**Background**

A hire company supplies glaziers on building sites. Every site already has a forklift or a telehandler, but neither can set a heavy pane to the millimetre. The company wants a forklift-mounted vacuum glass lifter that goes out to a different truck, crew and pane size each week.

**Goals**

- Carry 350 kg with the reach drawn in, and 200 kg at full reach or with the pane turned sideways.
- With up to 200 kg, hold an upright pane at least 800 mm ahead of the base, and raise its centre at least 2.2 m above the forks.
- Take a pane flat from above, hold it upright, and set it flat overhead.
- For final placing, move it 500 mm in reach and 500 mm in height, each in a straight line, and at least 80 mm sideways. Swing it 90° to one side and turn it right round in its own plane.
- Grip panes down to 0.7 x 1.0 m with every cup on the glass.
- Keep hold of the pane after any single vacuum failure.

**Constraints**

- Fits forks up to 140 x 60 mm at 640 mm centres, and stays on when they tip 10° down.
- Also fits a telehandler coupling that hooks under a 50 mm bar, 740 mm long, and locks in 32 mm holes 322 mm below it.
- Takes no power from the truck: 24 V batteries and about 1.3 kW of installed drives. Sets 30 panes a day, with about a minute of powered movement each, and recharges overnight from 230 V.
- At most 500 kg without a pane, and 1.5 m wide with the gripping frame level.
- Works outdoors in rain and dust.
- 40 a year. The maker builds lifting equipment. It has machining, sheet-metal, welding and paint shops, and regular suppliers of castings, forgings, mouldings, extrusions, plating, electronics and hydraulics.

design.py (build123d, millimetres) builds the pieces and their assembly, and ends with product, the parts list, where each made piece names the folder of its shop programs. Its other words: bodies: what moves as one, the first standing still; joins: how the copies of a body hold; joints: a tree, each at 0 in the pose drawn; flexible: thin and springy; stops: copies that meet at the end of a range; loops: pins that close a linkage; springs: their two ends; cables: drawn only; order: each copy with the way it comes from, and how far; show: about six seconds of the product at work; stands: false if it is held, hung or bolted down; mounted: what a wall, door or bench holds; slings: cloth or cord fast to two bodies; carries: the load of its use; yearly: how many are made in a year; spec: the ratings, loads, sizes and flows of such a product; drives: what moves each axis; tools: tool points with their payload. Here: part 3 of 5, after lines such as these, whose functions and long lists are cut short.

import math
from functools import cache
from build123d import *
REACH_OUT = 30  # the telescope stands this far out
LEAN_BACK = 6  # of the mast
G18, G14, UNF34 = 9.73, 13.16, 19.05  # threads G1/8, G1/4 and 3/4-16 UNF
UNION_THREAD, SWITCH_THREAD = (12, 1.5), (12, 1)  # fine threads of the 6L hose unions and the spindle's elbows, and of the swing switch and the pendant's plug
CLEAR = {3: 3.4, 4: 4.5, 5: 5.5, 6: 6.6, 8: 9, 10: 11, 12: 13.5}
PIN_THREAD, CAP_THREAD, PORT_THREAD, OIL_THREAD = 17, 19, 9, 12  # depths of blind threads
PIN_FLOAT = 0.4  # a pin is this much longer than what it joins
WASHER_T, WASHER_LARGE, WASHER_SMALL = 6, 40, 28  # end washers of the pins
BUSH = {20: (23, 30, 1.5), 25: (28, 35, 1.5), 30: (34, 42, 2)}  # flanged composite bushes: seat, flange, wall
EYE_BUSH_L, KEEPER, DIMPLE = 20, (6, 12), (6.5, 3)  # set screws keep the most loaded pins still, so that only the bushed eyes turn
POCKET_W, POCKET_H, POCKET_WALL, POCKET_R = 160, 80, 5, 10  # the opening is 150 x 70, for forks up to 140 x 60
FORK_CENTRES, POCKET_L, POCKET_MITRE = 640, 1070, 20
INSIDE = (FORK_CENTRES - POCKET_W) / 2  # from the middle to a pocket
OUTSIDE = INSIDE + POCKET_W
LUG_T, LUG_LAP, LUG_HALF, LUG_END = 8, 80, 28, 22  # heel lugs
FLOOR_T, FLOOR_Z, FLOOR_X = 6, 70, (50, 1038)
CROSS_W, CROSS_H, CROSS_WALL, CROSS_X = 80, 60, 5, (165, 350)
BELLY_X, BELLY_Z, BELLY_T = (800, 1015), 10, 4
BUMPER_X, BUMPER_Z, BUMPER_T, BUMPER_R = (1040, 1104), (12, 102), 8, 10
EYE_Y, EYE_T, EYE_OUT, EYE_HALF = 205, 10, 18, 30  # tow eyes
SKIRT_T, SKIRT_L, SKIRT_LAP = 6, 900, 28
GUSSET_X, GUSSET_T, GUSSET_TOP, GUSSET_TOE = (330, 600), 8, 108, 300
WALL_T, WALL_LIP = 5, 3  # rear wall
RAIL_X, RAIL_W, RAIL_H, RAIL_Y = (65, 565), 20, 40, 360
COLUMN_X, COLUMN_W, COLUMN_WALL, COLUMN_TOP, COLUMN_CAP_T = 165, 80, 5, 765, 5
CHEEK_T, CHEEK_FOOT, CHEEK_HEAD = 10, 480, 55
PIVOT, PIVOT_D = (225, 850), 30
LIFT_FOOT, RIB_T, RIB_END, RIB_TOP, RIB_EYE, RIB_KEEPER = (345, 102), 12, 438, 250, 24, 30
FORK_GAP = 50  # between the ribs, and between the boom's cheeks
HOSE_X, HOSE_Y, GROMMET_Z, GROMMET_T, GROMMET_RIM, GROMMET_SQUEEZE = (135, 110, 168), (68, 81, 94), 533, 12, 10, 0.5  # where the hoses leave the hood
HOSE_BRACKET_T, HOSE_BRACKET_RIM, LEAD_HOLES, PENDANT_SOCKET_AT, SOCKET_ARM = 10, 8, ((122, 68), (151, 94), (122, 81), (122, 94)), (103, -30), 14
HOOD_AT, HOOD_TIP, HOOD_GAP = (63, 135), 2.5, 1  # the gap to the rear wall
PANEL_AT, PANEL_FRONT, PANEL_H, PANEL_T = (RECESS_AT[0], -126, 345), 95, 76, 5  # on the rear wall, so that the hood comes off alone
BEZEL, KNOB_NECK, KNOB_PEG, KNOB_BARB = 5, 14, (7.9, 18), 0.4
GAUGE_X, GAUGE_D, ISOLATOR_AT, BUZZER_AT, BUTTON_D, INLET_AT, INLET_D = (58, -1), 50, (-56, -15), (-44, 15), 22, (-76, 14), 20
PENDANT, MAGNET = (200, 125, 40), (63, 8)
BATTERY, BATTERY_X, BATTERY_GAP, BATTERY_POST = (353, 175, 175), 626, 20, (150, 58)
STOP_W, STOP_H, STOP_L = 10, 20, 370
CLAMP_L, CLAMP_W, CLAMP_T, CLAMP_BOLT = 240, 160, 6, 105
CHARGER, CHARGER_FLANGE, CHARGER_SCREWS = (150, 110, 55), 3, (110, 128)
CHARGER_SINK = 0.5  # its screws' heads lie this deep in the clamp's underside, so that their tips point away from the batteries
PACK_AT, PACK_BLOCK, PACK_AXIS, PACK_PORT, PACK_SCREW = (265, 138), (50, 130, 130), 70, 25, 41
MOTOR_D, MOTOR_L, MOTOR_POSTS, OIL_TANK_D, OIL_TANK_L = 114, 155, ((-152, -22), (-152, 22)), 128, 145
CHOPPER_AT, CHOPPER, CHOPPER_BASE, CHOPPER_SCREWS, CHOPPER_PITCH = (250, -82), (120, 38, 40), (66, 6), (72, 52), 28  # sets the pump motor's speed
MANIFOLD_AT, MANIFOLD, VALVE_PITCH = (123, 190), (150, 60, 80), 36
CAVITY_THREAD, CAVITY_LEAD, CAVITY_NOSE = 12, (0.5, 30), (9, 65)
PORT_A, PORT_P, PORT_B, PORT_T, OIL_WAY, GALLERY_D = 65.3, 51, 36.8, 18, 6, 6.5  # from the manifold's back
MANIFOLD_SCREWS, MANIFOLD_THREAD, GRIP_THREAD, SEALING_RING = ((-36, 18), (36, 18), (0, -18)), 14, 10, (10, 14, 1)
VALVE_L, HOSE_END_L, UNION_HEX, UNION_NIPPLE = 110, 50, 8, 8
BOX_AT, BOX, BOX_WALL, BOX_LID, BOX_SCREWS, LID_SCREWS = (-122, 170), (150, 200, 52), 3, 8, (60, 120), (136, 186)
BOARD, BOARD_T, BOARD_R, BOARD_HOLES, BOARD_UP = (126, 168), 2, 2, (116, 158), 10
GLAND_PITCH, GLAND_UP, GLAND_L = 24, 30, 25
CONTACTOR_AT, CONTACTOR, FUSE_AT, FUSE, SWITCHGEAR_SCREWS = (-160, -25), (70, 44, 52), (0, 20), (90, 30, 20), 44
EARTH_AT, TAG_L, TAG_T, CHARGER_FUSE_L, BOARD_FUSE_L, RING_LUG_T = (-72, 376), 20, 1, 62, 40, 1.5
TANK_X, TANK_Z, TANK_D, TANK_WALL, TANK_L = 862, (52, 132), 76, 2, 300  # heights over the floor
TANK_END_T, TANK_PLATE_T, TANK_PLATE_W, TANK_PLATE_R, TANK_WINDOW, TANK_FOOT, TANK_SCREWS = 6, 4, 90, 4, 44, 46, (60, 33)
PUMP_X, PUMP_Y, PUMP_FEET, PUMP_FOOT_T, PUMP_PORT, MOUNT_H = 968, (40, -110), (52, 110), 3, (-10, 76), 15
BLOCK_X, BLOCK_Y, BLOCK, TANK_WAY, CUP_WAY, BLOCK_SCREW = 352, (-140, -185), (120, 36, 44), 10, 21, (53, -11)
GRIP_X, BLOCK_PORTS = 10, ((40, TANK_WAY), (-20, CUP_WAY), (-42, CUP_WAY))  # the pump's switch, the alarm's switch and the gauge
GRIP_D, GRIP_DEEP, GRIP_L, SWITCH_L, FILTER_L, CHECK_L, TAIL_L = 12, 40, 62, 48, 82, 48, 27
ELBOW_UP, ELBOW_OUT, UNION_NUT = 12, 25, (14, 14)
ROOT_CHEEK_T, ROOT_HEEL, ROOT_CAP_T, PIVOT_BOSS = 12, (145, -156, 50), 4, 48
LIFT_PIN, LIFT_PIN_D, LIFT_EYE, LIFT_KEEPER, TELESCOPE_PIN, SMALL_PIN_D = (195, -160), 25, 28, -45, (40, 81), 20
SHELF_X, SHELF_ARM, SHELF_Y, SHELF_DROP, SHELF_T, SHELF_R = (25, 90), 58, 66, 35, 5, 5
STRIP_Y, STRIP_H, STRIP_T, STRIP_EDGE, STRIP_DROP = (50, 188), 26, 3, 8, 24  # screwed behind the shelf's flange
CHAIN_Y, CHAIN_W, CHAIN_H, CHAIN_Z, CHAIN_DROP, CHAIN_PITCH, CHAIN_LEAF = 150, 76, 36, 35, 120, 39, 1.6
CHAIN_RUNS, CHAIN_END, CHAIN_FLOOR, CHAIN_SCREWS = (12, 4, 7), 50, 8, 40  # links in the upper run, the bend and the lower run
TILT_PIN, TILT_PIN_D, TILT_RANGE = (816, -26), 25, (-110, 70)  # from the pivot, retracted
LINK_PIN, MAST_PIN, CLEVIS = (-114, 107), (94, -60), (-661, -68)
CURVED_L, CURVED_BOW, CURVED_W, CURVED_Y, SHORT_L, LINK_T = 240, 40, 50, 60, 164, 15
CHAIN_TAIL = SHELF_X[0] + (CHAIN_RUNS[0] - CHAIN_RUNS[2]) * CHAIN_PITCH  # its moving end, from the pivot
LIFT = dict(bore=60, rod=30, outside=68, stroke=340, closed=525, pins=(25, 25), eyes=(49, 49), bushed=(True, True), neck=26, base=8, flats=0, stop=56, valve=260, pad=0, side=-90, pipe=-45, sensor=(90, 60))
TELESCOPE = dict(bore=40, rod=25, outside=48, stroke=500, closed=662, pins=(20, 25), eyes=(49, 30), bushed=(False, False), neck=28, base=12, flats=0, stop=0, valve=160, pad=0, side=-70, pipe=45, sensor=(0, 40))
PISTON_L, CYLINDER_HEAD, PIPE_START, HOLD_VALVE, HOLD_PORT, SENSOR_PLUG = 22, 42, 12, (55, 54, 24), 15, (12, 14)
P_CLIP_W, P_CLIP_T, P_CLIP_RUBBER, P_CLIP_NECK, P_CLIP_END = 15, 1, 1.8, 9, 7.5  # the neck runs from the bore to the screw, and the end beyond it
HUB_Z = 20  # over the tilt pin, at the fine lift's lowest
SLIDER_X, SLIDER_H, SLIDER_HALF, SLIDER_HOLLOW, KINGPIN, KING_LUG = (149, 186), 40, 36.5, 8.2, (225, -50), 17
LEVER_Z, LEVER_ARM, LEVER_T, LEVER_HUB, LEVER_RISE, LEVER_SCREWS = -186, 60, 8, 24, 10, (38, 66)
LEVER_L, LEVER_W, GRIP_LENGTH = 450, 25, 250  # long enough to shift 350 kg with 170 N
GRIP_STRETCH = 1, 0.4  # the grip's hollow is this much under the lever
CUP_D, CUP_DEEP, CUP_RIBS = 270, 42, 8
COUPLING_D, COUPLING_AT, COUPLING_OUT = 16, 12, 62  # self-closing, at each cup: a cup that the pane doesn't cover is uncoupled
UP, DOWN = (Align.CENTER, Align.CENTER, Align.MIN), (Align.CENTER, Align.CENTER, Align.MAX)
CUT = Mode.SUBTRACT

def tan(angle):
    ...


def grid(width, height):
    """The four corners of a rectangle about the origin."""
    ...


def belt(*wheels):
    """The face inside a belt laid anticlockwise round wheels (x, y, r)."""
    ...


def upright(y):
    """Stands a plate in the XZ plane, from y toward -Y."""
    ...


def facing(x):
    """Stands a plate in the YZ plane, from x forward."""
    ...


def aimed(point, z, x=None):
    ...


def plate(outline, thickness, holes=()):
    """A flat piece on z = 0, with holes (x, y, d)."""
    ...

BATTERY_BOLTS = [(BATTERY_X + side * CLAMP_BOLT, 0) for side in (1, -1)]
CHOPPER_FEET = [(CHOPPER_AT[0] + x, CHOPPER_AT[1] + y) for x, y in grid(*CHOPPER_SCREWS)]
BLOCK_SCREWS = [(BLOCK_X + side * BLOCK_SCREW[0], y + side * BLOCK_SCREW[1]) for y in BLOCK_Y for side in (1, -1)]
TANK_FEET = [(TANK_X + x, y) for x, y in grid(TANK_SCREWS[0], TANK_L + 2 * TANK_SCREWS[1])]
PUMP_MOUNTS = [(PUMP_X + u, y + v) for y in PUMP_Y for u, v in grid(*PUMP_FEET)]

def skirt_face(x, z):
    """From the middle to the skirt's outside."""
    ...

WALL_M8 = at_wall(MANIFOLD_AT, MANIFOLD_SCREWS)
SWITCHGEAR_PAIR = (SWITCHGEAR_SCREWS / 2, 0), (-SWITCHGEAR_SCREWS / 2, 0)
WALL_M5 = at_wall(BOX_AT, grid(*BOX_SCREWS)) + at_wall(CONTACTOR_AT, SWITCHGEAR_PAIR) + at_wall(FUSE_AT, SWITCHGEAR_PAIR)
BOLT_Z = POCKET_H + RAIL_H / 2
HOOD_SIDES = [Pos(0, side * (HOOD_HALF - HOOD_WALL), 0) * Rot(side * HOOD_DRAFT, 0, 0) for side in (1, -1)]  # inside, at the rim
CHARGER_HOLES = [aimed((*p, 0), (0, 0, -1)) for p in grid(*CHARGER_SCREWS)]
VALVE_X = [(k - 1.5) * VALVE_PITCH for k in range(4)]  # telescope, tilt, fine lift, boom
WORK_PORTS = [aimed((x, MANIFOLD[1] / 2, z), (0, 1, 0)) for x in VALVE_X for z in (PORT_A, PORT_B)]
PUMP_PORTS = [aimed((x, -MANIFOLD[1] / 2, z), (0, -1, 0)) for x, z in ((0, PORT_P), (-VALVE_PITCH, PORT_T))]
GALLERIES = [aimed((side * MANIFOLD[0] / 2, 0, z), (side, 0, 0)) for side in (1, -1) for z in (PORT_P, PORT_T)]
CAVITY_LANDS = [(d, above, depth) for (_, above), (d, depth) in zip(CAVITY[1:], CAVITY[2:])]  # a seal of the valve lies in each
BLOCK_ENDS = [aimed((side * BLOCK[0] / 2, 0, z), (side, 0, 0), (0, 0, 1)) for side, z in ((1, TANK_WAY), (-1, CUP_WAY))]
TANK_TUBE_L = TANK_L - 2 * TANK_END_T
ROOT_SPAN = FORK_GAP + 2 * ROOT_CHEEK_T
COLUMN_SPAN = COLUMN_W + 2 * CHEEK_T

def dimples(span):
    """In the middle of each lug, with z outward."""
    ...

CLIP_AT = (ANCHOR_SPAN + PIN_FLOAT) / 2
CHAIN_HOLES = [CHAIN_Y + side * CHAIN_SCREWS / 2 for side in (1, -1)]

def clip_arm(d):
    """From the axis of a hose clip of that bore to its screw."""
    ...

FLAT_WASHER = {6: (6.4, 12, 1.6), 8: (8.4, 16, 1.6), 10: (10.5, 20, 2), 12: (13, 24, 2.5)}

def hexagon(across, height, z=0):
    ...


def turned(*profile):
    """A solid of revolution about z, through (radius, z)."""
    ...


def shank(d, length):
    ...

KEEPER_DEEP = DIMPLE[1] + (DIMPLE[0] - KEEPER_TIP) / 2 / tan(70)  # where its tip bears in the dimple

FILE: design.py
def make_clamp_handle():
    with BuildPart() as handle:
        for x, z, w, h in ((0, 18, 5.7, 4.6), (19, 22, 5, 3.9), (41, 31, 5.9, 4), (63, 35, 6.3, 3.7)):
            with BuildSketch(Plane((x, 0, z), x_dir=(0, 1, 0), z_dir=(1, 0, 0))):
                Ellipse(w, h)
        loft()
        with Locations((0, 0, 6)):
            Cone(9.25, 8.1, 20, align=UP)
            Cylinder(5.7, 8, align=UP, mode=CUT)
    return handle.part


def make_lever_grip():
    with BuildPart() as grip:
        with BuildSketch():
            RectangleRounded(LEVER_W + 6, LEVER_T + 6, 4)
        extrude(amount=GRIP_LENGTH + 3)
        fillet(grip.edges().group_by(Axis.Z)[-1], 2.5)
        Box(LEVER_W - GRIP_STRETCH[0], LEVER_T - GRIP_STRETCH[1], GRIP_LENGTH, align=UP, mode=CUT)
    return grip.part


@cache
def tube_plug(w, wall):
    with BuildPart() as plug:
        with BuildSketch():
            RectangleRounded(w, w, 2 * wall)
        extrude(amount=4)
        fillet(plug.edges().group_by(Axis.Z)[-1], 1.6)
        with BuildSketch():
            RectangleRounded(w - 2 * wall, w - 2 * wall, wall)
            RectangleRounded(w - 2 * wall - 5, w - 2 * wall - 5, 1, mode=CUT)
        extrude(amount=-13)
    return plug.part


def barb(length):
    """The tail for a hose of 8 mm bore, up from z = 0, with the union nut that clamps the hose."""
    r, start = UNION_NUT[0] / 2, length - UNION_NUT[1]
    return turned((0, 0), (4.5, 0), (4.5, start), (r, start), (r, length - 2), (r - 1, length), (0, length))


@cache
def make_hose_tail():
    with BuildPart() as tail:
        add(barb(TAIL_L))
        add(hexagon(14, 5))
        add(shank(G18, 7))
        Hole(OIL_WAY / 2)
    return tail.part


def swivel_elbow(outlet, stud=G18, across=13):
    """Its outlet points along x."""
    with BuildPart() as elbow:
        add(hexagon(across, 5))
        add(shank(stud, 7))
        Cylinder(6.5, ELBOW_UP + 6.5, align=UP)
        with Locations(aimed((0, 0, ELBOW_UP), (1, 0, 0))):
            add(outlet)
            Cylinder(OIL_WAY / 2, ELBOW_OUT, align=UP, mode=CUT)
        with Locations((0, 0, ELBOW_UP + 4)):
            Cylinder(OIL_WAY / 2 + 0.2, 30, align=DOWN, mode=CUT)
    return elbow.part


@cache
def make_hose_elbow():
    return swivel_elbow(barb(ELBOW_OUT))


@cache
def make_spindle_elbow():
    return swivel_elbow(barb(ELBOW_OUT), UNION_THREAD[0], 15)


@cache
def make_cup_elbow():
    """Ends in the coupling's nipple."""
    return swivel_elbow(turned((0, 0), (4.5, 0), (4.5, ELBOW_OUT - 1), (4, ELBOW_OUT), (0, ELBOW_OUT)))


@cache
def make_cup_coupling():
    """On the hose, about the nipple; its valve shuts when it is pulled off."""
    r, start = COUPLING_D / 2, COUPLING_AT
    with BuildPart() as socket:
        add(turned((0, start), (r - 0.5, start), (r, start + 0.5), (r, start + 16), (r - 1.5, start + 16), (r - 1.5, start + 24), (0, start + 24)))
        add(hexagon(14, 6, start + 24))
        with Locations((0, 0, start + 30)):
            add(barb(COUPLING_OUT - start - 30))
        Cylinder(4.5, ELBOW_OUT, align=UP, mode=CUT)
        Hole(OIL_WAY / 2, COUPLING_OUT)
    return socket.part


P_CLIP_LEGS = 2 * P_CLIP_T


def clip_up(d):
    """From the seat of a hose clip of that bore to its axis."""
    return d / 2 + P_CLIP_RUBBER + P_CLIP_T


def p_clip(d):
    """Closed; the hoses run along y, and the screw is at +x."""
    up = clip_up(d)
    with BuildPart() as band:
        with BuildSketch(Plane.XZ):
            with Locations((0, up)):
                Circle(up)
            Rectangle(clip_arm(d) + P_CLIP_END, P_CLIP_LEGS, align=Align.MIN)
            with Locations((0, up)):
                Circle(up - P_CLIP_T, mode=CUT)
        extrude(amount=P_CLIP_W / 2, both=True)
        fillet(band.edges().filter_by(Axis.Z).group_by(Axis.X)[-1], 0.4 * P_CLIP_W)
        with Locations((clip_arm(d), 0, 0)):
            Hole(FLAT_WASHER[6][0] / 2)
    return band.part


def p_clip_liner(d):
    with BuildPart() as liner:
        with Locations(aimed((0, 0, clip_up(d)), (0, 1, 0))):
            Cylinder(clip_up(d) - P_CLIP_T, P_CLIP_W + 2)
            Hole(d / 2)
    return liner.part


BRANCH_UP, BRANCH_OUT = 16, 28
BRANCH_TAILS = [aimed((0, 0, BRANCH_UP), way) for way in ((1, 0, 0), (0, 0, 1), (-1, 0, 0))]


def make_hose_branch():
    with BuildPart() as branch:
        add(shank(G18, 8))
        add(hexagon(14, 6))
        Box(13, 13, BRANCH_UP + 7, align=UP)
        with Locations(*BRANCH_TAILS):
            add(barb(BRANCH_OUT))
        with Locations(*BRANCH_TAILS[:2]):
            Hole(OIL_WAY / 2)
    return branch.part


@cache
def make_hose_union():
    """A straight stud union with an elastomer seal under its collar."""
    with BuildPart() as union:
        add(shank(G14, OIL_THREAD - 2))
        add(hexagon(19, UNION_HEX))
        Cylinder(UNION_THREAD[0] / 2, UNION_HEX + UNION_NIPPLE, align=UP)
        Hole(2)
    return union.part


@cache
def make_hose_end():
    """The crimped end of an oil hose with its swivel nut, as it stands on a union."""
    seat = UNION_HEX + UNION_NIPPLE
    with BuildPart() as end:
        add(hexagon(14, 14, UNION_HEX + 2))
        add(turned((0, seat), (4, seat), (4, seat + 11), (7, seat + 11), (7, HOSE_END_L - 1), (6, HOSE_END_L), (0, HOSE_END_L)))
        Cylinder(UNION_THREAD[0] / 2, seat, align=UP, mode=CUT)
        Hole(2, HOSE_END_L)
    return end.part


def make_screw_plug():
    """DIN 908 G1/8."""
    with BuildPart() as plug:
        add(shank(G18, 8))
        Cylinder(7, 3, align=UP)
        add(hexagon(5, -5, 3), mode=CUT)
    return plug.part


def make_sealing_ring():
    bore, outside, t = SEALING_RING
    return turned((bore / 2, 0), (outside / 2, 0), (outside / 2, t), (bore / 2, t))


@cache
def make_gland():
    """M16 x 1.5."""
    with BuildPart() as gland:
        add(turned((0, -8), (8, -8), (8, 0), (7.6, 0), (7.6, 5.5), (10.6, 5.5), (10.6, 19), (7.6, GLAND_L), (0, GLAND_L)))
        add(hexagon(19, 3.5))
        Hole(5)
    return gland.part


SOCKET_FLANGE, PLUG_THREAD, PLUG_L = 4, 8, 55


def make_pendant_socket():
    """M12, coding A, 8 poles, for a panel hole M16 x 1.5."""
    with BuildPart() as socket:
        add(shank(16, 15))
        add(hexagon(19, SOCKET_FLANGE))
        with Locations((0, 0, SOCKET_FLANGE)):
            Cylinder(SWITCH_THREAD[0] / 2, PLUG_THREAD + 1, align=DOWN, mode=CUT)
    return socket.part


def make_pendant_plug():
    """Its knurled ring seats on z = 0."""
    top = PLUG_L - PLUG_THREAD
    with BuildPart() as plug:
        add(shank(SWITCH_THREAD[0], PLUG_THREAD))
        add(turned((0, 0), (10, 0), (10, 6), (8.5, 6), (8.5, 7), (9.5, 7), (9.5, top - 10), (8.5, top - 10), (8.5, top - 2), (6, top), (0, top)))
    return plug.part


@cache
def make_cup_rubber():
    """Its lip is z = 0, and the pane lies above."""
    r = CUP_D / 2
    with BuildPart() as pad:
        add(turned((5, -15), (r - 26, -15), (r - 26, -22), (r - 18, -22), (r - 14, -13), (r, -2), (r, 0), (r - 4, 0), (r - 22, -9), (5, -9)))
        with BuildSketch(Plane.XY.offset(-9)):
            with PolarLocations(68, CUP_RIBS):
                Rectangle(76, 3)
        extrude(amount=2)
        with PolarLocations(20, CUP_RIBS):
            Hole(2)
    return pad.part


@cache
def make_cup_back():
    r = CUP_D / 2 - 26
    with BuildPart() as back:
        add(turned((8, -CUP_DEEP), (20, -CUP_DEEP), (22, -31), (r, -21), (r, -15), (5, -15), (5, -24), (8, -24)))
        with Locations((0, 0, -15)):
            with PolarLocations(20, CUP_RIBS):
                Cylinder(2, 6.5, align=UP)
    return back.part


# Bought: cylinders. The base pin lies along y through the origin, and the rod points to +x


def hold_ports(ram):
    """The two hose ports in the back of the load-holding valve."""
    return [Rot(ram["side"], 0, 0) * aimed((ram["valve"], side * HOLD_PORT, ram["outside"] / 2 + ram["pad"] + HOLD_VALVE[2] / 2), (-1, 0, 0)) for side in (1, -1)]


def sense_port(ram):
    """In the load-holding valve, on the piston's side of it."""
    return Rot(ram["side"], 0, 0) * Pos(ram["valve"] + HOLD_VALVE[0] / 2, 0, ram["outside"] / 2 + ram["pad"] + HOLD_VALVE[2])


def sensor_plug(ram):
    """The end of the plug of the stroke sensor, in the barrel's base or its head."""
    side, along = ram["sensor"]
    return Rot(side, 0, 0) * Pos(along, 0, ram["outside"] / 2 + SENSOR_PLUG[1])


def eye_bore(ram, end):
    d = ram["pins"][end]
    return BUSH[d][0] if ram["bushed"][end] else d


def barrel_ports(ram):
    return hold_ports(ram) + [sense_port(ram)] * (ram is LIFT)


def barrel(ram):
    r, neck, eye = ram["outside"] / 2, ram["neck"], ram["pins"][0] / 2 + 8
    bottom, room = neck + ram["base"], PISTON_L + ram["stop"] + ram["stroke"]
    end = bottom + room + CYLINDER_HEAD
    with BuildPart() as body:
        with BuildSketch(Plane.XZ):
            add(belt((0, 0, eye), (neck, -eye + 2, 0), (neck, eye - 2, 0)))
        extrude(amount=ram["eyes"][0] / 2, both=True)
        with Locations(facing(neck)):
            Cylinder(r, end - neck, align=UP)
        Cylinder(eye_bore(ram, 0) / 2, 2 * ram["eyes"][0], rotation=(90, 0, 0), mode=CUT)
        if ram["flats"]:  # the base is as wide as its eye where it lies between the lugs
            with Locations(*[aimed((0, side * ram["eyes"][0] / 2, 0), (0, side, 0), (1, 0, 0)) for side in (1, -1)]):
                Box(2 * ram["flats"], 2 * r, r, align=UP, mode=CUT)
        with Locations(Rot(ram["side"], 0, 0) * Pos(ram["valve"] + HOLD_VALVE[0] / 2, 0, r + ram["pad"])):  # the load-holding valve on its pad
            Box(*HOLD_VALVE, align=UP)
            Box(HOLD_VALVE[0], 2 * HOLD_PORT, 7 + ram["pad"], align=DOWN)
            if ram is TELESCOPE:  # the push line's relief valve, in the front of the same body
                with Locations(aimed((HOLD_VALVE[0] / 2, 0, HOLD_VALVE[2] / 2), (1, 0, 0))):
                    Cylinder(9, 22, align=UP)
        start, stop = bottom + PIPE_START, bottom + room  # a steel pipe feeds both ends
        with Locations(Rot(ram["pipe"], 0, 0) * aimed((start, 0, r + 3.5), (1, 0, 0))):
            add(turned((0, 0), (5, 0), (5, 14), (4, 14), (4, stop - start - 14), (5, stop - start - 14), (5, stop - start), (0, stop - start)))
        with Locations(sensor_plug(ram)):
            Cylinder(SENSOR_PLUG[0] / 2, SENSOR_PLUG[1] + 3, align=DOWN)
        with Locations(facing(bottom)):
            Cylinder(ram["bore"] / 2, room, align=UP, mode=CUT)
            Cylinder(ram["rod"] / 2 + 0.03, end, align=UP, mode=CUT)
        with Locations(*barrel_ports(ram)):
            Cylinder(G14 / 2, 12, align=DOWN, mode=CUT)
    return body.part


def piston_rod(ram):
    """About its own pin."""
    back, eye = ram["neck"] + ram["base"] - ram["closed"], ram["pins"][1] / 2 + 8
    with BuildPart() as rod:
        with Locations(facing(back)):
            Cylinder(ram["bore"] / 2 - 0.03, PISTON_L + ram["stop"], align=UP)
            Cylinder(ram["rod"] / 2, -back, align=UP)
        Cylinder(eye, ram["eyes"][1], rotation=(90, 0, 0))
        Cylinder(eye_bore(ram, 1) / 2, 2 * ram["eyes"][1], rotation=(90, 0, 0), mode=CUT)
    return rod.part


CHAIN_LOOP = SHELF_X[0] + CHAIN_END + CHAIN_RUNS[0] * CHAIN_PITCH  # where its bend begins
CHAIN_ANCHORS = [Pos(x + CHAIN_END / 2, 0, z - CHAIN_H / 2) for x, z in ((SHELF_X[0], CHAIN_Z), (CHAIN_TAIL, CHAIN_Z - CHAIN_DROP))]
CHAIN_THREADS = [aimed((0, y - CHAIN_Y, 0), (0, 0, -1)) for y in CHAIN_HOLES]
ANCHOR_PEGS = Pos(5, 0, CHAIN_FLOOR / 2 + 0.5), Pos(-5, 0, CHAIN_FLOOR / 2 + 0.5)


def make_drag_chain():
    """In the boom's frame, its middle on y = 0; outer and inner links take turns."""
    upper, bend, lower = CHAIN_RUNS
    half, leaf, links = CHAIN_W / 2, CHAIN_LEAF, [Pos(SHELF_X[0] + CHAIN_END - CHAIN_PITCH, CHAIN_Z)]
    for turn in [0] * upper + [180 / (bend + 1)] * (bend + 1) + [0] * lower:
        links.append(links[-1] * Pos(CHAIN_PITCH, 0) * Rot(0, 0, -turn))
    with BuildPart() as chain:
        for kind, y in enumerate((half, half - leaf - 0.2)):
            with BuildSketch(Plane.XZ.offset(y - leaf), Plane.XZ.offset(-y)):
                with Locations(*[at * Pos(CHAIN_PITCH / 2, 0) for at in links[kind::2]]):
                    SlotCenterToCenter(CHAIN_PITCH, CHAIN_H)
            extrude(amount=leaf)
            with BuildSketch(Plane.XZ):  # crossbars
                with Locations(*[at * Pos(CHAIN_PITCH / 2, side * (CHAIN_H - leaf - 0.4) / 2) for at in links[2 - kind:-1:2] for side in (1, -1)]):
                    Rectangle(CHAIN_PITCH / 2, leaf)
            extrude(amount=y - leaf / 2, both=True)
        with BuildSketch(Plane.XZ.offset(half - leaf - 1), Plane.XZ.offset(1 - half)):  # pins
            with Locations(*links[1:]):
                Circle(5)
        extrude(amount=leaf)
        with Locations(*[at * peg for at in CHAIN_ANCHORS for peg in ANCHOR_PEGS]):
            Cylinder(2.55, CHAIN_W, rotation=(90, 0, 0), mode=CUT)
    return chain.part


def make_chain_anchor():
    """Its pegs snap through the cheeks of an end link."""
    with BuildPart() as anchor:
        Box(CHAIN_PITCH / 2, CHAIN_W - 2 * CHAIN_LEAF, CHAIN_FLOOR, align=UP)
        with Locations(*ANCHOR_PEGS):
            Cylinder(2.5, CHAIN_W + 2, rotation=(90, 0, 0))
        with Locations(*CHAIN_THREADS):
            Hole(6 / 2)
    return anchor.part


# Bought: the pendant, and what the hood's panel carries

PENDANT_STOP = PENDANT[0] / 2 - 28, 0
PENDANT_LEAD = aimed((PENDANT[0] / 2, 0, PENDANT[2] / 2), (1, 0, 0))


def make_pendant():
    length, width, height = PENDANT
    with BuildPart() as case:
        Box(length, width, height, align=UP)
        fillet(case.edges().filter_by(Axis.Z), 14)
        fillet(case.edges().group_by(Axis.Z)[-1], 4)
        with Locations((-22, 0, height)):
            with GridLocations(24, 28, 6, 4):
                Cylinder(8, 2, align=UP)  # a pair of keys for each axis, speeds and grip
        with Locations(PENDANT_LEAD):
            Cylinder(8, GLAND_L, align=UP)
        with Locations((PENDANT_STOP[0], width / 3, height), (PENDANT_STOP[0], -width / 3, height)):
            Cylinder(10, 3, align=UP)  # both hands press these to release
        Cylinder(MAGNET[0] / 2 + 0.1, MAGNET[1], align=UP, mode=CUT)
    return case.part


def make_pendant_magnet():
    with BuildPart() as magnet:
        Cylinder(MAGNET[0] / 2, MAGNET[1], align=UP)
    return magnet.part


def make_stop_button():
    return turned((0, 0), (14, 0), (14, 8), (10, 8), (10, 16), (20, 16), (20, 24), (14, 28), (0, 29))


GAUGE_DEEP, FITTING_DEEP = 26, 40
GAUGE_PORT = aimed((0, 0, -GAUGE_DEEP), (0, 0, -1), (0, -1, 0))


def make_gauge_case():
    r = GAUGE_D / 2
    with BuildPart() as case:
        add(turned((0, -GAUGE_DEEP), (r, -GAUGE_DEEP), (r, 0), (r + 3, 0), (r + 3, 3), (r + 1, BEZEL), (r - 3, BEZEL), (r - 3, 2), (r - 2, 2), (r - 2, 1), (0, 1)))
        with Locations(GAUGE_PORT):
            Cylinder(G18 / 2, PORT_THREAD, align=DOWN, mode=CUT)
        with BuildSketch(Plane.XY.offset(1)):  # the pointer and the scale's ticks stand through the dial
            add(gauge_marks())
        extrude(amount=1.2)
    return case.part


def gauge_marks():
    with BuildSketch() as marks:
        add(belt((0, 0, 2.5), (11, 11, 0.4)))
        with PolarLocations(GAUGE_D / 2 - 6, 11, -45, 270, endpoint=True):
            Rectangle(4, 0.7)
    return marks.sketch


def make_gauge_dial():
    with BuildPart() as dial:
        with BuildSketch(Plane.XY.offset(1)):
            Circle(GAUGE_D / 2 - 2)
            add(gauge_marks(), mode=CUT)
        extrude(amount=1)
    return dial.part


@cache
def ring_nut(d, height):
    return turned((d / 2, 0), (d / 2 + 3.5, 0), (d / 2 + 3.5, height), (d / 2, height))


GAUGE_NUT, PANEL_NUT = 6, 4
ISOLATOR_BODY, ISOLATOR_STUD, BUZZER_STUD = (44, 26, 27), 14, 6


def make_isolator():
    """Its neck comes through the panel from behind; a wall parts its two studs."""
    across, length = KNOB_PEG
    with BuildPart() as switch:
        with Locations((0, 0, -PANEL_T)):
            Box(*ISOLATOR_BODY, align=DOWN)
            Box(3, ISOLATOR_BODY[1], FITTING_DEEP - PANEL_T + 2, align=DOWN)
            Cylinder(BUTTON_D / 2, PANEL_T + BEZEL, align=UP)
        with Locations((ISOLATOR_STUD, 0, -FITTING_DEEP), (-ISOLATOR_STUD, 0, -FITTING_DEEP)):
            Cylinder(4, FITTING_DEEP / 2, align=UP)
        with Locations((0, 0, BEZEL)):
            Box(across + 0.1, across + 0.1, length, align=DOWN, mode=CUT)
        with Locations((0, 0, BEZEL - length + 3.1)):
            Box(across + 2, across + 0.1, 4, align=DOWN, mode=CUT)
    return switch.part


def make_isolator_knob():
    """Its slit peg snaps into the switch; it is pulled off before the hood is lifted."""
    across, length = KNOB_PEG
    half = across / 2
    with BuildPart() as knob:
        with Locations((0, 0, KNOB_NECK)):
            Box(32, 8, 16, align=UP)
        fillet(knob.edges().group_by(Axis.Z)[-1], 2)
        Cylinder(8, KNOB_NECK + 4, align=UP)
        with BuildSketch(Plane.XZ):
            Polygon((half - 1.6, 0), (half - 1.6, -length), (half - 0.3, -length), (half + KNOB_BARB, 2.6 - length), (half, 3 - length), (half, 0), align=None)
            mirror(about=Plane.YZ)
        extrude(amount=half, both=True)
    return knob.part


def make_buzzer():
    r = BUTTON_D / 2
    with BuildPart() as body:
        add(turned((0, 6 - FITTING_DEEP), (r, 6 - FITTING_DEEP), (r, 0), (r + 3, 0), (r + 3, 3), (r, BEZEL), (0, BEZEL)))
        with Locations((BUZZER_STUD, 0, -FITTING_DEEP), (-BUZZER_STUD, 0, -FITTING_DEEP)):
            Cylinder(3, 6, align=UP)
    return body.part


# Bought: under the hood

POST_H = 15


def make_battery():
    with BuildPart() as case:
        Box(*BATTERY, align=UP)
        fillet(case.edges().filter_by(Axis.Z), 6)
        with Locations(*[(side * BATTERY_POST[0], BATTERY_POST[1], BATTERY[2]) for side in (1, -1)]):
            Cylinder(9, POST_H, align=UP)
    return case.part


def make_charger_fuse():
    """Its clamp grips a battery's post, and the charger's lead goes into its far end."""
    with BuildPart() as fuse:
        Cylinder(14, 6, align=UP)
        with Locations((12, 0, 0)):
            Box(CHARGER_FUSE_L - 12, 14, 6, align=(Align.MIN, Align.CENTER, Align.MIN))
        with Locations((CHARGER_FUSE_L, 0, 0)):
            Box(36, 20, 16, align=(Align.MAX, Align.CENTER, Align.MIN))
        Hole(9)
    return fuse.part


def make_board_fuse():
    """Its ring lies on the main fuse's inlet stud, and the board's lead goes into its far end."""
    with BuildPart() as fuse:
        add(plate(belt((0, 0, 7), (BOARD_FUSE_L - 7, 0, 7)), RING_LUG_T, [(0, 0, 8.4)]))
        with Locations((BOARD_FUSE_L, 0, 0)):
            Box(26, 16, 12, align=(Align.MAX, Align.CENTER, Align.MIN))
    return fuse.part


def make_earth_tag():
    with BuildPart() as tag:
        add(plate(belt((0, 0, 6), (TAG_L - 2, 0, 2)), TAG_T, [(0, 0, 6.4)]))
        with Locations(aimed((TAG_L, 0, 3), (-1, 0, 0))):
            Cylinder(2.5, 8, align=UP)
    return tag.part


def make_charger():
    with BuildPart() as case:
        Box(*CHARGER, align=UP)
        with Locations((0, 0, CHARGER[2])):
            with GridLocations(0, 12, 1, 8):
                Box(CHARGER[0], 7, 10, align=DOWN, mode=CUT)  # cooling fins
        Box(CHARGER_SCREWS[0] + 20, CHARGER_SCREWS[1] + 16, CHARGER_FLANGE, align=UP)
        with Locations(*grid(*CHARGER_SCREWS)):
            Hole(CLEAR[5] / 2)
    return case.part


PACK_PORTS = [Pos(0, side * PACK_PORT, PACK_BLOCK[2]) for side in (1, -1)]
PACK_FEET = [aimed((0, side * PACK_SCREW, 0), (0, 0, -1)) for side in (1, -1)]
MOTOR_STUDS = [aimed((x, -MOTOR_D / 2 - 10, PACK_AXIS + z), (0, -1, 0)) for x, z in MOTOR_POSTS]


def make_pump_block():
    with BuildPart() as block:
        Box(*PACK_BLOCK, align=UP)
        chamfer(block.edges().filter_by(Axis.X).group_by(Axis.Z)[-1], 15)
        with Locations(*PACK_PORTS):
            Cylinder(G14 / 2, 12, align=DOWN, mode=CUT)
        with Locations(*PACK_FEET):
            Cylinder(10 / 2, 20, align=DOWN, mode=CUT)
    return block.part


def make_pump_motor():
    with BuildPart() as motor:
        with Locations(aimed((-PACK_BLOCK[0] / 2, 0, PACK_AXIS), (-1, 0, 0))):
            Cylinder(MOTOR_D / 2, MOTOR_L, align=UP)
        fillet(motor.edges().sort_by(Axis.X)[0], 8)
        with Locations(*MOTOR_STUDS):
            Cylinder(5, MOTOR_D / 2, align=DOWN)
    return motor.part


CHOPPER_STUDS = [Pos((k - 1.5) * CHOPPER_PITCH, 0, CHOPPER[2] + POST_H) for k in range(4)]  # plus, the motor's two, minus
CHOPPER_PLUG = aimed((-CHOPPER[0] / 2, -10, 22), (-1, 0, 0))


def make_pump_controller():
    """The floor cools its base."""
    with BuildPart() as case:
        Box(*CHOPPER, align=UP)
        Box(CHOPPER[0], *CHOPPER_BASE, align=UP)
        with Locations(*CHOPPER_STUDS):
            Cylinder(4, POST_H, align=DOWN)
        with Locations(*grid(*CHOPPER_SCREWS)):
            Hole(CLEAR[6] / 2)
    return case.part


def make_oil_tank():
    with BuildPart() as tank:
        with Locations(aimed((PACK_BLOCK[0] / 2, 0, PACK_AXIS), (1, 0, 0))):
            Cylinder(OIL_TANK_D / 2, OIL_TANK_L, align=UP)
        fillet(tank.edges().sort_by(Axis.X)[-1], 15)
        with Locations((OIL_TANK_L - 15, 0, PACK_AXIS)):
            Cylinder(16, OIL_TANK_D / 2 + 20, align=UP)  # filler and breather
    return tank.part


@cache
def make_oil_valve():
    """A four-way cartridge with two coils. Each land has an O-ring between back-up rings, and a neck above it faces a way of the manifold."""
    lead = CAVITY_LEAD[0] / tan(CAVITY_LEAD[1])
    with BuildPart() as valve:
        for d, top, _ in CAVITY_LANDS:
            Cylinder(d / 2 - 1, top + lead, align=DOWN)
            with Locations((0, 0, -top - lead)):
                Cylinder(d / 2 - 0.02, 6, align=DOWN)
        add(shank(UNF34, CAVITY_THREAD - 2.5))
        add(hexagon(22, 8))
        add(turned((0, 8), (16.5, 8), (16.5, 48), (12, 48), (12, 50), (16.5, 50), (16.5, 90), (9, 90), (9, VALVE_L), (0, VALVE_L)))
    return valve.part


def make_grip_valve():
    """Dead, it joins the cups to the tank; live, it shuts the tank off and airs the cups through its coil's tube."""
    r = GRIP_D / 2 - 0.03
    with BuildPart() as valve:
        Cylinder(r, GRIP_DEEP - 1, align=DOWN)
        with BuildSketch(Plane.XZ):
            with Locations(*[(r, z - BLOCK[2]) for z in (TANK_WAY, CUP_WAY)]):
                Rectangle(4, OIL_WAY)
        revolve(axis=Axis.Z, mode=CUT)
        add(shank(16, 9))
        add(hexagon(20, 7))
        add(turned((0, 7), (15, 7), (15, 45), (8, 45), (8, GRIP_L), (0, GRIP_L)))
    return valve.part


def pressure_switch(thread):
    with BuildPart() as switch:
        add(shank(thread, 8))
        add(hexagon(19, 10))
        add(turned((0, 10), (11, 10), (11, 36), (6, 40), (6, SWITCH_L), (0, SWITCH_L)))
    return switch.part


SWING_SWITCH_TAIL = 14


def make_swing_switch():
    """Threaded all along, with its lock nut; its face is flush with the slider."""
    with BuildPart() as switch:
        add(shank(SWITCH_THREAD[0], SLIDER_H))
        add(hexagon(17, 4))
        Cylinder(SWITCH_THREAD[0] / 2, SWING_SWITCH_TAIL, align=UP)
    return switch.part


def inline(d, length):
    """A filter or check valve: a G1/8 stud, a round body and a hose tail."""
    with BuildPart() as body:
        add(shank(G18, 7))
        add(hexagon(14, 6))
        add(turned((0, 6), (d / 2, 6), (d / 2, length - 24), (5, length - 20), (0, length - 20)))
        add(barb(length))
        Hole(OIL_WAY / 2)
    return body.part


PUMP_INLET = aimed((0, *PUMP_PORT), (0, 1, 0))
PUMP_LEADS = aimed((0, 62, 33), (0, 1, 0))


def make_vacuum_pump():
    with BuildPart() as pump:
        with BuildSketch():
            RectangleRounded(PUMP_FEET[0] + 16, PUMP_FEET[1] + 16, 6)
            with Locations(*grid(*PUMP_FEET)):
                Circle(CLEAR[4] / 2, mode=CUT)
        extrude(amount=PUMP_FOOT_T)
        with Locations((0, PUMP_PORT[0] - 19, 0)):
            Box(58, 38, PUMP_PORT[1] + 11, align=UP)  # crankcase and head
            with Locations((0, 0, PUMP_PORT[1] + 11)):
                with GridLocations(46, 26, 2, 2):
                    Cylinder(3.5, 3, align=UP)
        with Locations(PUMP_LEADS):
            Cylinder(22, 72, align=DOWN)
        with Locations(PUMP_INLET):
            Cylinder(G18 / 2, 10, align=DOWN, mode=CUT)
    return pump.part


@cache
def make_pump_mount():
    with BuildPart() as mount:
        Cylinder(15 / 2, MOUNT_H, align=UP)
        add(shank(4, 10))
        with Locations((0, 0, MOUNT_H)):
            Cylinder(4 / 2, 6, align=DOWN, mode=CUT)
    return mount.part


def switchgear(size):
    """A moulded body with two threads in its back and two studs in front."""
    with BuildPart() as body:
        Box(*size, align=UP)
        fillet(body.edges().filter_by(Axis.Z), 4)
        with Locations(*SWITCHGEAR_PAIR):
            Cylinder(4, size[2] + POST_H, align=UP)
            Cylinder(5 / 2, 10, align=UP, mode=CUT)
    return body.part


INLET_L = 22


def make_mains_inlet():
    with BuildPart() as inlet:
        add(shank(INLET_D, INLET_L))
        Cylinder(15, BEZEL, align=UP)
        fillet(inlet.edges().sort_by(Axis.Z)[-1], 2)
    return inlet.part


# The board's sockets stand in columns behind the box's glands: (column, end of the box), and the sockets from that end
SOCKETS = {(-2, -1): ("supply", "supply", "contactor", "buzzer"), (-1, -1): ("grip 2", "tank 2", "pump 2", "cups 2"), (0, -1): ("grip 1", "tank 1", "pump 1", "cups 1"), (1, -1): ("speed", "angle"),
           (2, -1): ("telescope", "tilt", "fine lift", "boom"), (0, 1): ("tilt stroke", "fine stroke"), (1, 1): ("pressure", "reach", "swing"), (2, 1): ("pendant",)}
SOCKET_ROW, SOCKET_PITCH = 70, 13
SOCKET_AT = {name: (k * GLAND_PITCH, end * (SOCKET_ROW - column.index(name) * SOCKET_PITCH)) for (k, end), column in SOCKETS.items() for name in column}
BOX_GLANDS = [aimed((k * GLAND_PITCH, end * BOX[1] / 2, GLAND_UP), (0, end, 0), (0, 0, 1)) for k, end in SOCKETS]


def make_control_box():
    with BuildPart() as box:
        with BuildSketch():
            RectangleRounded(*BOX[:2], 7)
        extrude(amount=BOX[2])
        with BuildSketch(Plane.XY.offset(BOX_WALL)):
            Rectangle(BOX[0] - 2 * BOX_WALL, BOX[1] - 4 * BOX_WALL)
            with Locations(*grid(*LID_SCREWS)):
                Rectangle(11, 11, mode=CUT)
        extrude(amount=BOX[2], mode=CUT)
        with Locations(*grid(*BOARD_HOLES)):
            Cylinder(3.5, BOARD_UP, align=UP)
        with Locations(*grid(*BOX_SCREWS)):
            Cylinder(5, BOARD_UP - 2, align=UP)
            Cylinder(5 / 2, 6, align=UP, mode=CUT)
        with Locations(*[(x, y, BOARD_UP) for x, y in grid(*BOARD_HOLES)]):
            Cylinder(3 / 2, 7, align=DOWN, mode=CUT)
        with Locations(*[(x, y, BOX[2]) for x, y in grid(*LID_SCREWS)]):
            Cylinder(4 / 2, 12, align=DOWN, mode=CUT)
        with Locations(*BOX_GLANDS):
            Cylinder(16 / 2, 2 * BOX_WALL, align=DOWN, mode=CUT)
    return box.part


def make_box_lid():
    with BuildPart() as lid:
        with BuildSketch():
            RectangleRounded(*BOX[:2], 7)
            with Locations(*grid(*LID_SCREWS)):
                Circle(CLEAR[4] / 2, mode=CUT)
        extrude(amount=BOX_LID)
        Box(LID_SCREWS[0] - 12, LID_SCREWS[1] - 12, BOX_LID - BOX_WALL, align=UP, mode=CUT)
    return lid.part


# Where the copies stand, what joins them, and the order in which they go in

BASE = Rot(0, 0, 180)
HOOD = BASE * Pos(HOOD_AT[0], 0, HOOD_AT[1]) * Rot(0, HOOD_TIP, 0)
WALL = HOOD * facing(0)
ROOT = BASE * Pos(PIVOT[0], 0, PIVOT[1])

SLIDE = ROOT * Pos(TILT_PIN[0] + REACH_OUT, 0, TILT_PIN[1])
MAST = SLIDE * Rot(0, -LEAN_BACK, 0)
HEAD = MAST * Pos(0, 0, HUB_Z)
FRONT, BACK, LEFT, RIGHT, ABOVE, BELOW = (1, 0, 0), (-1, 0, 0), (0, 1, 0), (0, -1, 0), (0, 0, 1), (0, 0, -1)
SIDES = 1, -1  # left, right

PLACE, BODIES, JOINS = {}, {}, []


def spot(frame, point=(0, 0, 0)):
    return [round(v, 3) for v in (frame * Pos(*point)).position]


def way(frame, direction=ABOVE):
    return [round(v, 5) + 0 for v in ((frame * Pos(*direction)).position - frame.position).normalized()]


def places(piece):
    return [at for name, at in PLACE.items() if name.rsplit("-", 1)[0] == piece]


def fit(body, piece, *where):
    """Stands copies of a piece on a body, and gives their names."""
    names = [f"{piece}-{len(places(piece)) + k + 1}" for k in range(len(where))]
    PLACE.update(zip(names, where))
    BODIES.setdefault(body, []).extend(names)
    return names


def join(kind, copies, *hosts):
    """Joins the copies to each group of hosts; the longer list is shared out evenly over the shorter."""
    for group in hosts:
        n = max(len(copies), len(group))
        JOINS.extend([copies[k * len(copies) // n], group[k * len(group) // n], kind] for k in range(n))
    return copies


def put(copies, travel, frame=None, direction=ABOVE):
    """Steps of the order: the copies come from a direction of the frame, or else of their own."""
    steps = {}
    for name in copies:
        steps.setdefault(tuple(way(frame or PLACE[name], direction)), []).append(name)
    return [{"put": names, "from": list(side), "travel": travel} for side, names in steps.items()]


def sideways(copies, travel, frame=BASE):
    """The first half comes from the left, the second from the right."""
    half = len(copies) // 2
    return put(copies[:half], travel, frame, LEFT) + put(copies[half:], travel, frame, RIGHT)


def round_corner(copies, frame, *moves):
    """Several straight moves in the frame, from their place outward."""
    return [{"put": copies, "path": [spot(Location((0, 0, 0), frame.orientation), move) for move in moves]}]


def together(copies, travel, frame, direction=ABOVE):
    """The parts of one bought unit."""
    return [{"put": copies, "from": way(frame, direction), "travel": travel}]


def group(name, steps, travel, frame, direction):
    return [{"group": name, "steps": steps}, {"put": ["@" + name], "from": way(frame, direction), "travel": travel}]


def pair(frame, inside, thickness):
    """A left and a right plate."""
    return frame * upright(inside + thickness), frame * upright(-inside)


def across(frame, point, y=0):
    """On a pin's axis, with z to the left."""
    return frame * Pos(point[0], y, point[1]) * Rot(-90, 0, 0)


def ends(at, length):
    return at * Pos(0, 0, length / 2), at * Rot(180, 0, 0) * Pos(0, 0, length / 2)


def raised(where, height):
    return [at * Pos(0, 0, height) for at in where]


def capped(body, washer, *where):
    return put(fit(body, washer, *where), 15) + put(fit(body, "Pin screw, thread lock", *raised(where, WASHER_T)), 25)


def pinned(body, piece, at, span, washer):
    return put(fit(body, piece, at), span + 10) + capped(body, washer, *ends(at, span + PIN_FLOAT))


def clocked(frame, point, angle):
    """On a pin's axis, with x toward its keepers."""
    return across(frame, point) * Rot(0, 0, -angle)


def kept(body, at, span):
    return put(fit(body, "Keeper screw, thread lock", *raised([at * dimple for dimple in dimples(span)], KEEPER[1] - KEEPER_DEEP)), 120)


def clipped(body, at, travel):
    shaft = fit(body, "Anchor pin", at)
    return put(shaft, travel) + put(join("snap", fit(body, "Circlip", *ends(at, 2 * CLIP_AT)), shaft), 15)


def bushed(body, piece, seats, *where):
    return put(join("press", fit(body, piece, *where), seats), 30)


def bolted(body, screw, washer, where, travel):
    """Screws with a washer under the head; washer is its piece and its thread."""
    return put(fit(body, washer[0], *where), 10) + put(fit(body, screw, *raised(where, FLAT_WASHER[washer[1]][2])), travel)


def lay(frame, a, b):
    """At a, with x toward b; both are (X, Z)."""
    return frame * Pos(a[0], 0, a[1]) * Rot(0, -math.degrees(math.atan2(b[1] - a[1], b[0] - a[0])), 0)


def tail(elbow):
    return elbow * aimed((0, 0, ELBOW_UP), FRONT)


def hosed(body, ports):
    """A union in each port, and a hose's swivel nut on it."""
    return put(fit(body, "Hose union", *ports), 15) + put(fit(body, "Hose end", *ports), 12)


def hose_clip(body, piece, d, at):
    """A lined clip and its screw."""
    return together(fit(body, piece, at) + fit(body, piece + " liner", at), 30, at) + put(fit(body, "Screw M6 x 12, thread lock", at * Pos(clip_arm(d), 0, P_CLIP_LEGS)), 20)


def cylinder(name, ram, bodies, at, length, *coming):
    """A bought cylinder, its ports, and the steps that bush its eyes and bring it in."""
    unit = fit(bodies[0], name + " barrel", at) + fit(bodies[1], name + " rod", at * Pos(length, 0, 0))
    eyes = zip(bodies, unit, (0, length), ram["eyes"], ram["bushed"])
    bushes = [step for body, copy, x, width, lined in eyes if lined for step in bushed(body, "Eye bush", [copy], *raised(ends(across(at, (x, 0)), width), -EYE_BUSH_L))]
    steps = group(name.lower() + " cylinder", [{"put": unit}, *bushes], *coming) if bushes else together(unit, *coming)
    return unit, [at * port for port in hold_ports(ram)], steps


def knee(tilt):
    """The mast's pin and the knee of the linkage, from the tilt pin."""
    b, a = Vector(*MAST_PIN).rotate(Axis.Z, tilt), Vector(*LINK_PIN)
    span = (b - a).length
    along = (CURVED_L ** 2 - SHORT_L ** 2 + span ** 2) / (2 * span)
    k = a + (b - a).normalized().rotate(Axis.Z, -math.degrees(math.acos(along / CURVED_L))) * CURVED_L
    return (b.X, b.Y), (k.X, k.Y)


M10_WASHER, M12_WASHER = ("Washer M10", 10), ("Washer M12", 12)
ON_FLOOR = BASE * Pos(0, 0, FLOOR_Z)
EARTH = WALL * Pos(*EARTH_AT) * Rot(0, 0, -90)  # the paint is masked under the tag

# The chassis: MIG fillet welds
floor = fit("base", "Floor", ON_FLOOR * Pos(0, 0, -FLOOR_T))
pockets = join("weld", fit("base", "Fork pocket", *[BASE * Pos(0, s * FORK_CENTRES / 2, POCKET_H / 2) * Rot(90 - 90 * s, 0, 0) for s in SIDES]), floor)
cross_tubes = join("weld", fit("base", "Cross tube", *[ON_FLOOR * Pos(x, 0, -FLOOR_T - CROSS_H / 2) * Rot(0, 0, 90) for x in CROSS_X]), floor, pockets[:1], pockets[1:])
column = join("weld", fit("base", "Column", ON_FLOOR * Pos(COLUMN_X, 0, 0) * Rot(0, -90, 0)), floor)
ribs = join("weld", fit("base", "Column rib", *pair(BASE, FORK_GAP / 2, RIB_T)), floor, column)
column_cheeks = join("weld", fit("base", "Column cheek", *pair(BASE, COLUMN_W / 2, CHEEK_T)), column)
bumper = join("weld", fit("base", "Bumper", BASE * Pos(BUMPER_X[1], 0, BUMPER_Z[0]) * Rot(0, -90, 0)), pockets)
lugs = fit("base", "Heel lug", *[BASE * Pos(0, 0, POCKET_H / 2) * upright(y) for y in (OUTSIDE + LUG_T, INSIDE, LUG_T - INSIDE, -OUTSIDE)])
skirts = join("weld", fit("base", "Skirt", HOOD * HOOD_SIDES[0] * upright(0), HOOD * HOOD_SIDES[1] * upright(SKIRT_T)), floor)
gussets = [BASE * Pos(x, s * skirt_face(x, POCKET_H), POCKET_H) * Rot(0, 0, 90 - 90 * s) * facing(-GUSSET_T / 2) for s in SIDES for x in GUSSET_X]
rails = join("weld", fit("base", "Bracket rail", *[BASE * Pos(0, 0, BOLT_Z) * upright(s * RAIL_Y) for s in SIDES]), pockets)
rear_wall = join("weld", fit("base", "Rear wall", HOOD * facing(-WALL_T)), floor, skirts)
hose_bracket = join("weld", fit("base", "Hose bracket", BASE * Pos(0, 0, GROMMET_Z - HOSE_BRACKET_T / 2)), column_cheeks[:1])
PANEL = HOOD * Pos(*PANEL_AT) * upright(PANEL_T)
stops = [ON_FLOOR * Pos(BATTERY_X + s * (BATTERY[0] / 2 + STOP_W / 2 + 1), 0, STOP_H / 2) for s in SIDES]
column_steps = [  # welded aside, and reamed in line before it goes on the floor
    {"put": column},
    *put(join("weld", fit("base", "Column cap", BASE * Pos(COLUMN_X, 0, COLUMN_TOP)), column), 30),
    *put(ribs, 100, BASE, FRONT),
    *sideways(column_cheeks, 50),
]
hose_guide = BASE * Pos(HOSE_X[2], COLUMN_SPAN / 2 + HOSE_BRACKET_RIM / 2, GROMMET_Z + HOSE_BRACKET_T / 2)
ORDER = [
    {"put": floor},
    *put(cross_tubes, 80, BASE, BELOW),
    *sideways(pockets, 100),
    *put(join("weld", fit("base", "Belly plate", BASE * Pos(sum(BELLY_X) / 2, 0, BELLY_Z)), pockets), 40, BASE, BELOW),
    *put(bumper, 100, BASE, FRONT),
    *put(join("weld", fit("base", "Tow eye", *pair(BASE * Pos(BUMPER_X[1], 0, sum(BUMPER_Z) / 2), EYE_Y - EYE_T / 2, EYE_T)), bumper), 40, BASE, FRONT),
    *put(join("weld", lugs, pockets), 120, BASE, BACK),
    *group("column", column_steps, 100, BASE, ABOVE),
    *put(join("weld", fit("base", "Battery stop", *stops), floor), 50),
    *put(skirts, 120, BASE),
    *put(rear_wall, 100, BASE, BACK),
    *put(join("weld", fit("base", "Gauge panel", PANEL), rear_wall), 40),
    *put(hose_bracket, 110, BASE, LEFT),
    *put(join("weld", fit("base", "Hose guide", hose_guide), hose_bracket), 40),
    *sideways(join("weld", fit("base", "Gusset", *gussets), pockets, skirts), 60),
    *put(rails, 60, BASE),
    *put(join("press", fit("base", "Hose grommet", BASE * Pos(0, 0, GROMMET_Z - GROMMET_T / 2)), hose_bracket), 20),
    *put(fit("base", "Earth tag", EARTH), 15),
    *put(fit("base", "Earth screw", EARTH * Pos(0, 0, TAG_T)), 15),
]

# The lift cylinder stands between the ribs
LIFT_TOP = PIVOT[0] + LIFT_PIN[0], PIVOT[1] + LIFT_PIN[1]
LIFT_AT, LIFT_L = lay(BASE, LIFT_FOOT, LIFT_TOP), math.dist(LIFT_FOOT, LIFT_TOP)
lift_unit, lift_ports, lift_steps = cylinder("Lift", LIFT, ("lift barrel", "lift rod"), LIFT_AT, LIFT_L, 100, LIFT_AT, FRONT)
FOOT_PIN = clocked(BASE, LIFT_FOOT, RIB_KEEPER)
ORDER += [
    *lift_steps,
    *round_corner(fit("base", "Lift pin", FOOT_PIN), BASE, (0, -ROOT_SPAN - 20, 0), (0, 0, 150)),
    *kept("base", FOOT_PIN, ROOT_SPAN),
    *hosed("lift barrel", lift_ports),
]

# Oil
PACK = ON_FLOOR * Pos(*PACK_AT)
VALVES = WALL * Pos(*MANIFOLD_AT)
manifold_ports = [VALVES * port for port in WORK_PORTS + PUMP_PORTS]
pack_ports = [PACK * port for port in PACK_PORTS]
gallery_ends = [VALVES * port for port in GALLERIES]
oil_valves = [VALVES * Pos(x, 0, MANIFOLD[2]) for x in VALVE_X]
manifold_steps = [
    {"put": fit("base", "Manifold", VALVES)},
    *put(fit("base", "Sealing ring", *gallery_ends), 10),
    *put(fit("base", "Screw plug", *raised(gallery_ends, SEALING_RING[2])), 20),
    *put(fit("base", "Oil valve", *oil_valves), 80),
    *hosed("base", manifold_ports),
]


def behind_wall(points):
    return [WALL * aimed((*p, -WALL_T), BELOW) for p in points]


ORDER += [
    *together(fit("base", "Pump block", PACK) + fit("base", "Pump motor", PACK) + fit("base", "Oil tank", PACK), 200, BASE),
    *bolted("base", "Bolt M10, thread lock", M10_WASHER, [PACK * at * Pos(0, 0, FLOOR_T) for at in PACK_FEET], 40),
    *hosed("base", pack_ports),
    *put(fit("lift barrel", "Pressure sensor", LIFT_AT * sense_port(LIFT)), 20),
    {"group": "manifold", "steps": manifold_steps},
    *round_corner(["@manifold"], BASE, (10, 0, 0), (0, 220, 0)),
    *put(fit("base", "Manifold screw, thread lock", *behind_wall(WALL_M8)), 30),
]

# Electrics on the rear wall
CONTROLS, CONTACTOR_ON, FUSE_ON = (WALL * Pos(*p) for p in (BOX_AT, CONTACTOR_AT, FUSE_AT))
PCB = CONTROLS * Pos(0, 0, BOARD_UP)
PENDANT_SOCKET = BASE * Pos(*PENDANT_SOCKET_AT, GROMMET_Z + HOSE_BRACKET_T / 2)
CHOPPER_ON = ON_FLOOR * Pos(*CHOPPER_AT)
BOARD_FUSE = FUSE_ON * Pos(*SWITCHGEAR_PAIR[1], FUSE[2]) * Rot(0, 0, -135)  # on the battery's side
fuse_steps = [{"put": fit("base", "Main fuse", FUSE_ON)}, *put(fit("base", "Board fuse", BOARD_FUSE), 20), *put(fit("base", "Lock nut", BOARD_FUSE * Pos(0, 0, RING_LUG_T)), 20)]
contactor = fit("base", "Contactor", CONTACTOR_ON)
box_steps = [
    {"put": fit("base", "Control box", CONTROLS)},
    *put(fit("base", "Cable gland", *[CONTROLS * at for at in BOX_GLANDS]), 20),
    *put(fit("base", "Control board", PCB), 60),
    *put(fit("base", "Board screw", *[PCB * Pos(x, y, BOARD_T) for x, y in grid(*BOARD_HOLES)]), 50),
    *put(fit("base", "Box lid", CONTROLS * Pos(0, 0, BOX[2])), 20),
    *put(fit("base", "Lid screw", *[CONTROLS * Pos(x, y, BOX[2] + BOX_LID) for x, y in grid(*LID_SCREWS)]), 25),
]
ORDER += [
    {"group": "fuses", "steps": fuse_steps},
    *round_corner(["@fuses"], WALL, (0, 0, 5), (-110, 0, 0), (0, 120, 0), (-200, 0, 0)),
    *round_corner(contactor, WALL, (0, 0, 10), (0, 120, 0), (-150, 0, 0)),
    *group("control box", box_steps, 150, WALL, ABOVE),
    *put(fit("base", "Wall screw, locking patch", *behind_wall(WALL_M5)), 25),
    *put(fit("base", "Pendant socket", PENDANT_SOCKET), 25),
    *put(fit("base", "Pump controller", CHOPPER_ON), 60),
    *put(fit("base", "Screw M6 x 12, thread lock", *[ON_FLOOR * Pos(x, y, CHOPPER_BASE[1]) for x, y in CHOPPER_FEET]), 20),
]

# Vacuum
BLOCKS = [ON_FLOOR * Pos(BLOCK_X, y) for y in BLOCK_Y]
PUMPS = [ON_FLOOR * Pos(PUMP_X, y, MOUNT_H) for y in PUMP_Y]
TANK_ENDS = [ON_FLOOR * Pos(TANK_X, s * TANK_L / 2) * Rot(0, 0, 90 + 90 * s) * Rot(90, 0, 0) for s in SIDES]
tank_inlets = [TANK_ENDS[0] * aimed((0, z, 0), ABOVE, BACK) for z in TANK_Z]
tank_outlets = [TANK_ENDS[1] * aimed((0, z, 0), ABOVE, (-1, rise, 0)) for z, rise in zip(TANK_Z, (2.5, 5))]
block_inlets, filters = ([at * end for at in BLOCKS] for end in BLOCK_ENDS)
grip_valves, tank_switches, cup_switches, gauge_taps = ([at * Pos(x, 0, BLOCK[2]) for at in BLOCKS] for x in (GRIP_X, *(x for x, _ in BLOCK_PORTS)))
tank_brackets = fit("base", "Tank bracket", *TANK_ENDS)
tanks, tank_steps = [], [{"put": tank_brackets[:1]}]
for z, level in zip(TANK_Z, ("lower", "upper")):  # each is TIG welded all round and leak-tested alone, then tacked to the brackets
    at = across(ON_FLOOR, (TANK_X, z))
    tube = fit("base", "Vacuum tank", at)
    discs = join("weld", fit("base", "Tank end", *ends(at, TANK_TUBE_L)), tube, tank_brackets)
    tanks += tube
    tank_steps += group(level + " tank", [{"put": tube}, *put(discs, 20)], 50, BASE, RIGHT)
tank_steps += put(tank_brackets[1:], 50)
for k, at in enumerate(BLOCKS):
    fittings = zip(("Grip valve", "Tank switch", "Cup switch", "Hose tail", "Vacuum filter", "Hose elbow"), (grip_valves, tank_switches, cup_switches, gauge_taps, filters, block_inlets))
    ORDER += group(f"vacuum block {k + 1}", [{"put": fit("base", "Vacuum block", at)}, *put([copy for piece, ports in fittings for copy in fit("base", piece, ports[k])], 45)], 150, BASE, ABOVE)
ORDER += [
    *put(fit("base", "Block screw", *[ON_FLOOR * Pos(x, y, BLOCK[2]) for x, y in BLOCK_SCREWS]), 150),
    *group("tanks", tank_steps, 200, BASE, ABOVE),
    *put(fit("base", "Screw M6 x 12, thread lock", *[ON_FLOOR * Pos(x, y, TANK_PLATE_T) for x, y in TANK_FEET]), 20),
    *put(fit("base", "Hose elbow", *tank_inlets, *tank_outlets), 15),
    *put(fit("base", "Pump mount", *[ON_FLOOR * Pos(*p) for p in PUMP_MOUNTS]), 25),
    *put(fit("base", "Vacuum pump", *PUMPS), 100),
    *put(fit("base", "Pump screw, thread lock", *[ON_FLOOR * Pos(x, y, MOUNT_H + PUMP_FOOT_T) for x, y in PUMP_MOUNTS]), 15),
    *put(fit("base", "Check valve", *[at * PUMP_INLET for at in PUMPS]), 12),
]

# Batteries
BATTERIES = [ON_FLOOR * Pos(BATTERY_X, s * (BATTERY[1] + BATTERY_GAP) / 2) * Rot(0, 0, 90 - 90 * s) for s in SIDES]
CHARGER_ON = ON_FLOOR * Pos(BATTERY_X, 0, BATTERY[2] + CLAMP_T)
CHARGER_FUSE = BATTERIES[1] * Pos(*BATTERY_POST, BATTERY[2]) * Rot(0, 0, -90)  # on the plus post
BATTERY_CLAMP = CHARGER_ON * Pos(0, 0, -CLAMP_T)
batteries = fit("base", "Battery", *BATTERIES)
charger_steps = [
    {"put": fit("base", "Battery clamp", BATTERY_CLAMP)},
    *put(fit("base", "Charger", CHARGER_ON), 60),
    *put(fit("base", "Charger screw", *raised([BATTERY_CLAMP * at for at in CHARGER_HOLES], -CHARGER_SINK)), 25),
    *put(fit("base", "Lock nut M5", *[CHARGER_ON * Pos(x, y, CHARGER_FLANGE) for x, y in grid(*CHARGER_SCREWS)]), 15),
]
ORDER += [
    *put(batteries, 250),
    *put(join("clamp", fit("base", "Charger fuse", CHARGER_FUSE), batteries[1:]), 25),
    *group("charger", charger_steps, 40, BASE, ABOVE),
    *put(fit("base", "Battery bolt", *[CHARGER_ON * Pos(s * CLAMP_BOLT, 0) for s in SIDES]), 220),
    *put(fit("base", "Lock nut", *[ON_FLOOR * aimed((x, y, -FLOOR_T), BELOW) for x, y in BATTERY_BOLTS]), 30),
]

# Root boom
root_tube = fit("root boom", "Root tube", ROOT)
root_cheeks = join("weld", fit("root boom", "Root cheek", *pair(ROOT, FORK_GAP / 2, ROOT_CHEEK_T)), root_tube)
pivot_boss = join("weld", fit("root boom", "Pivot boss", across(ROOT, (0, 0))), root_cheeks)
STRIP = ROOT * Pos(SHELF_X[1], 0, CHAIN_Z - CHAIN_H / 2 - STRIP_DROP)
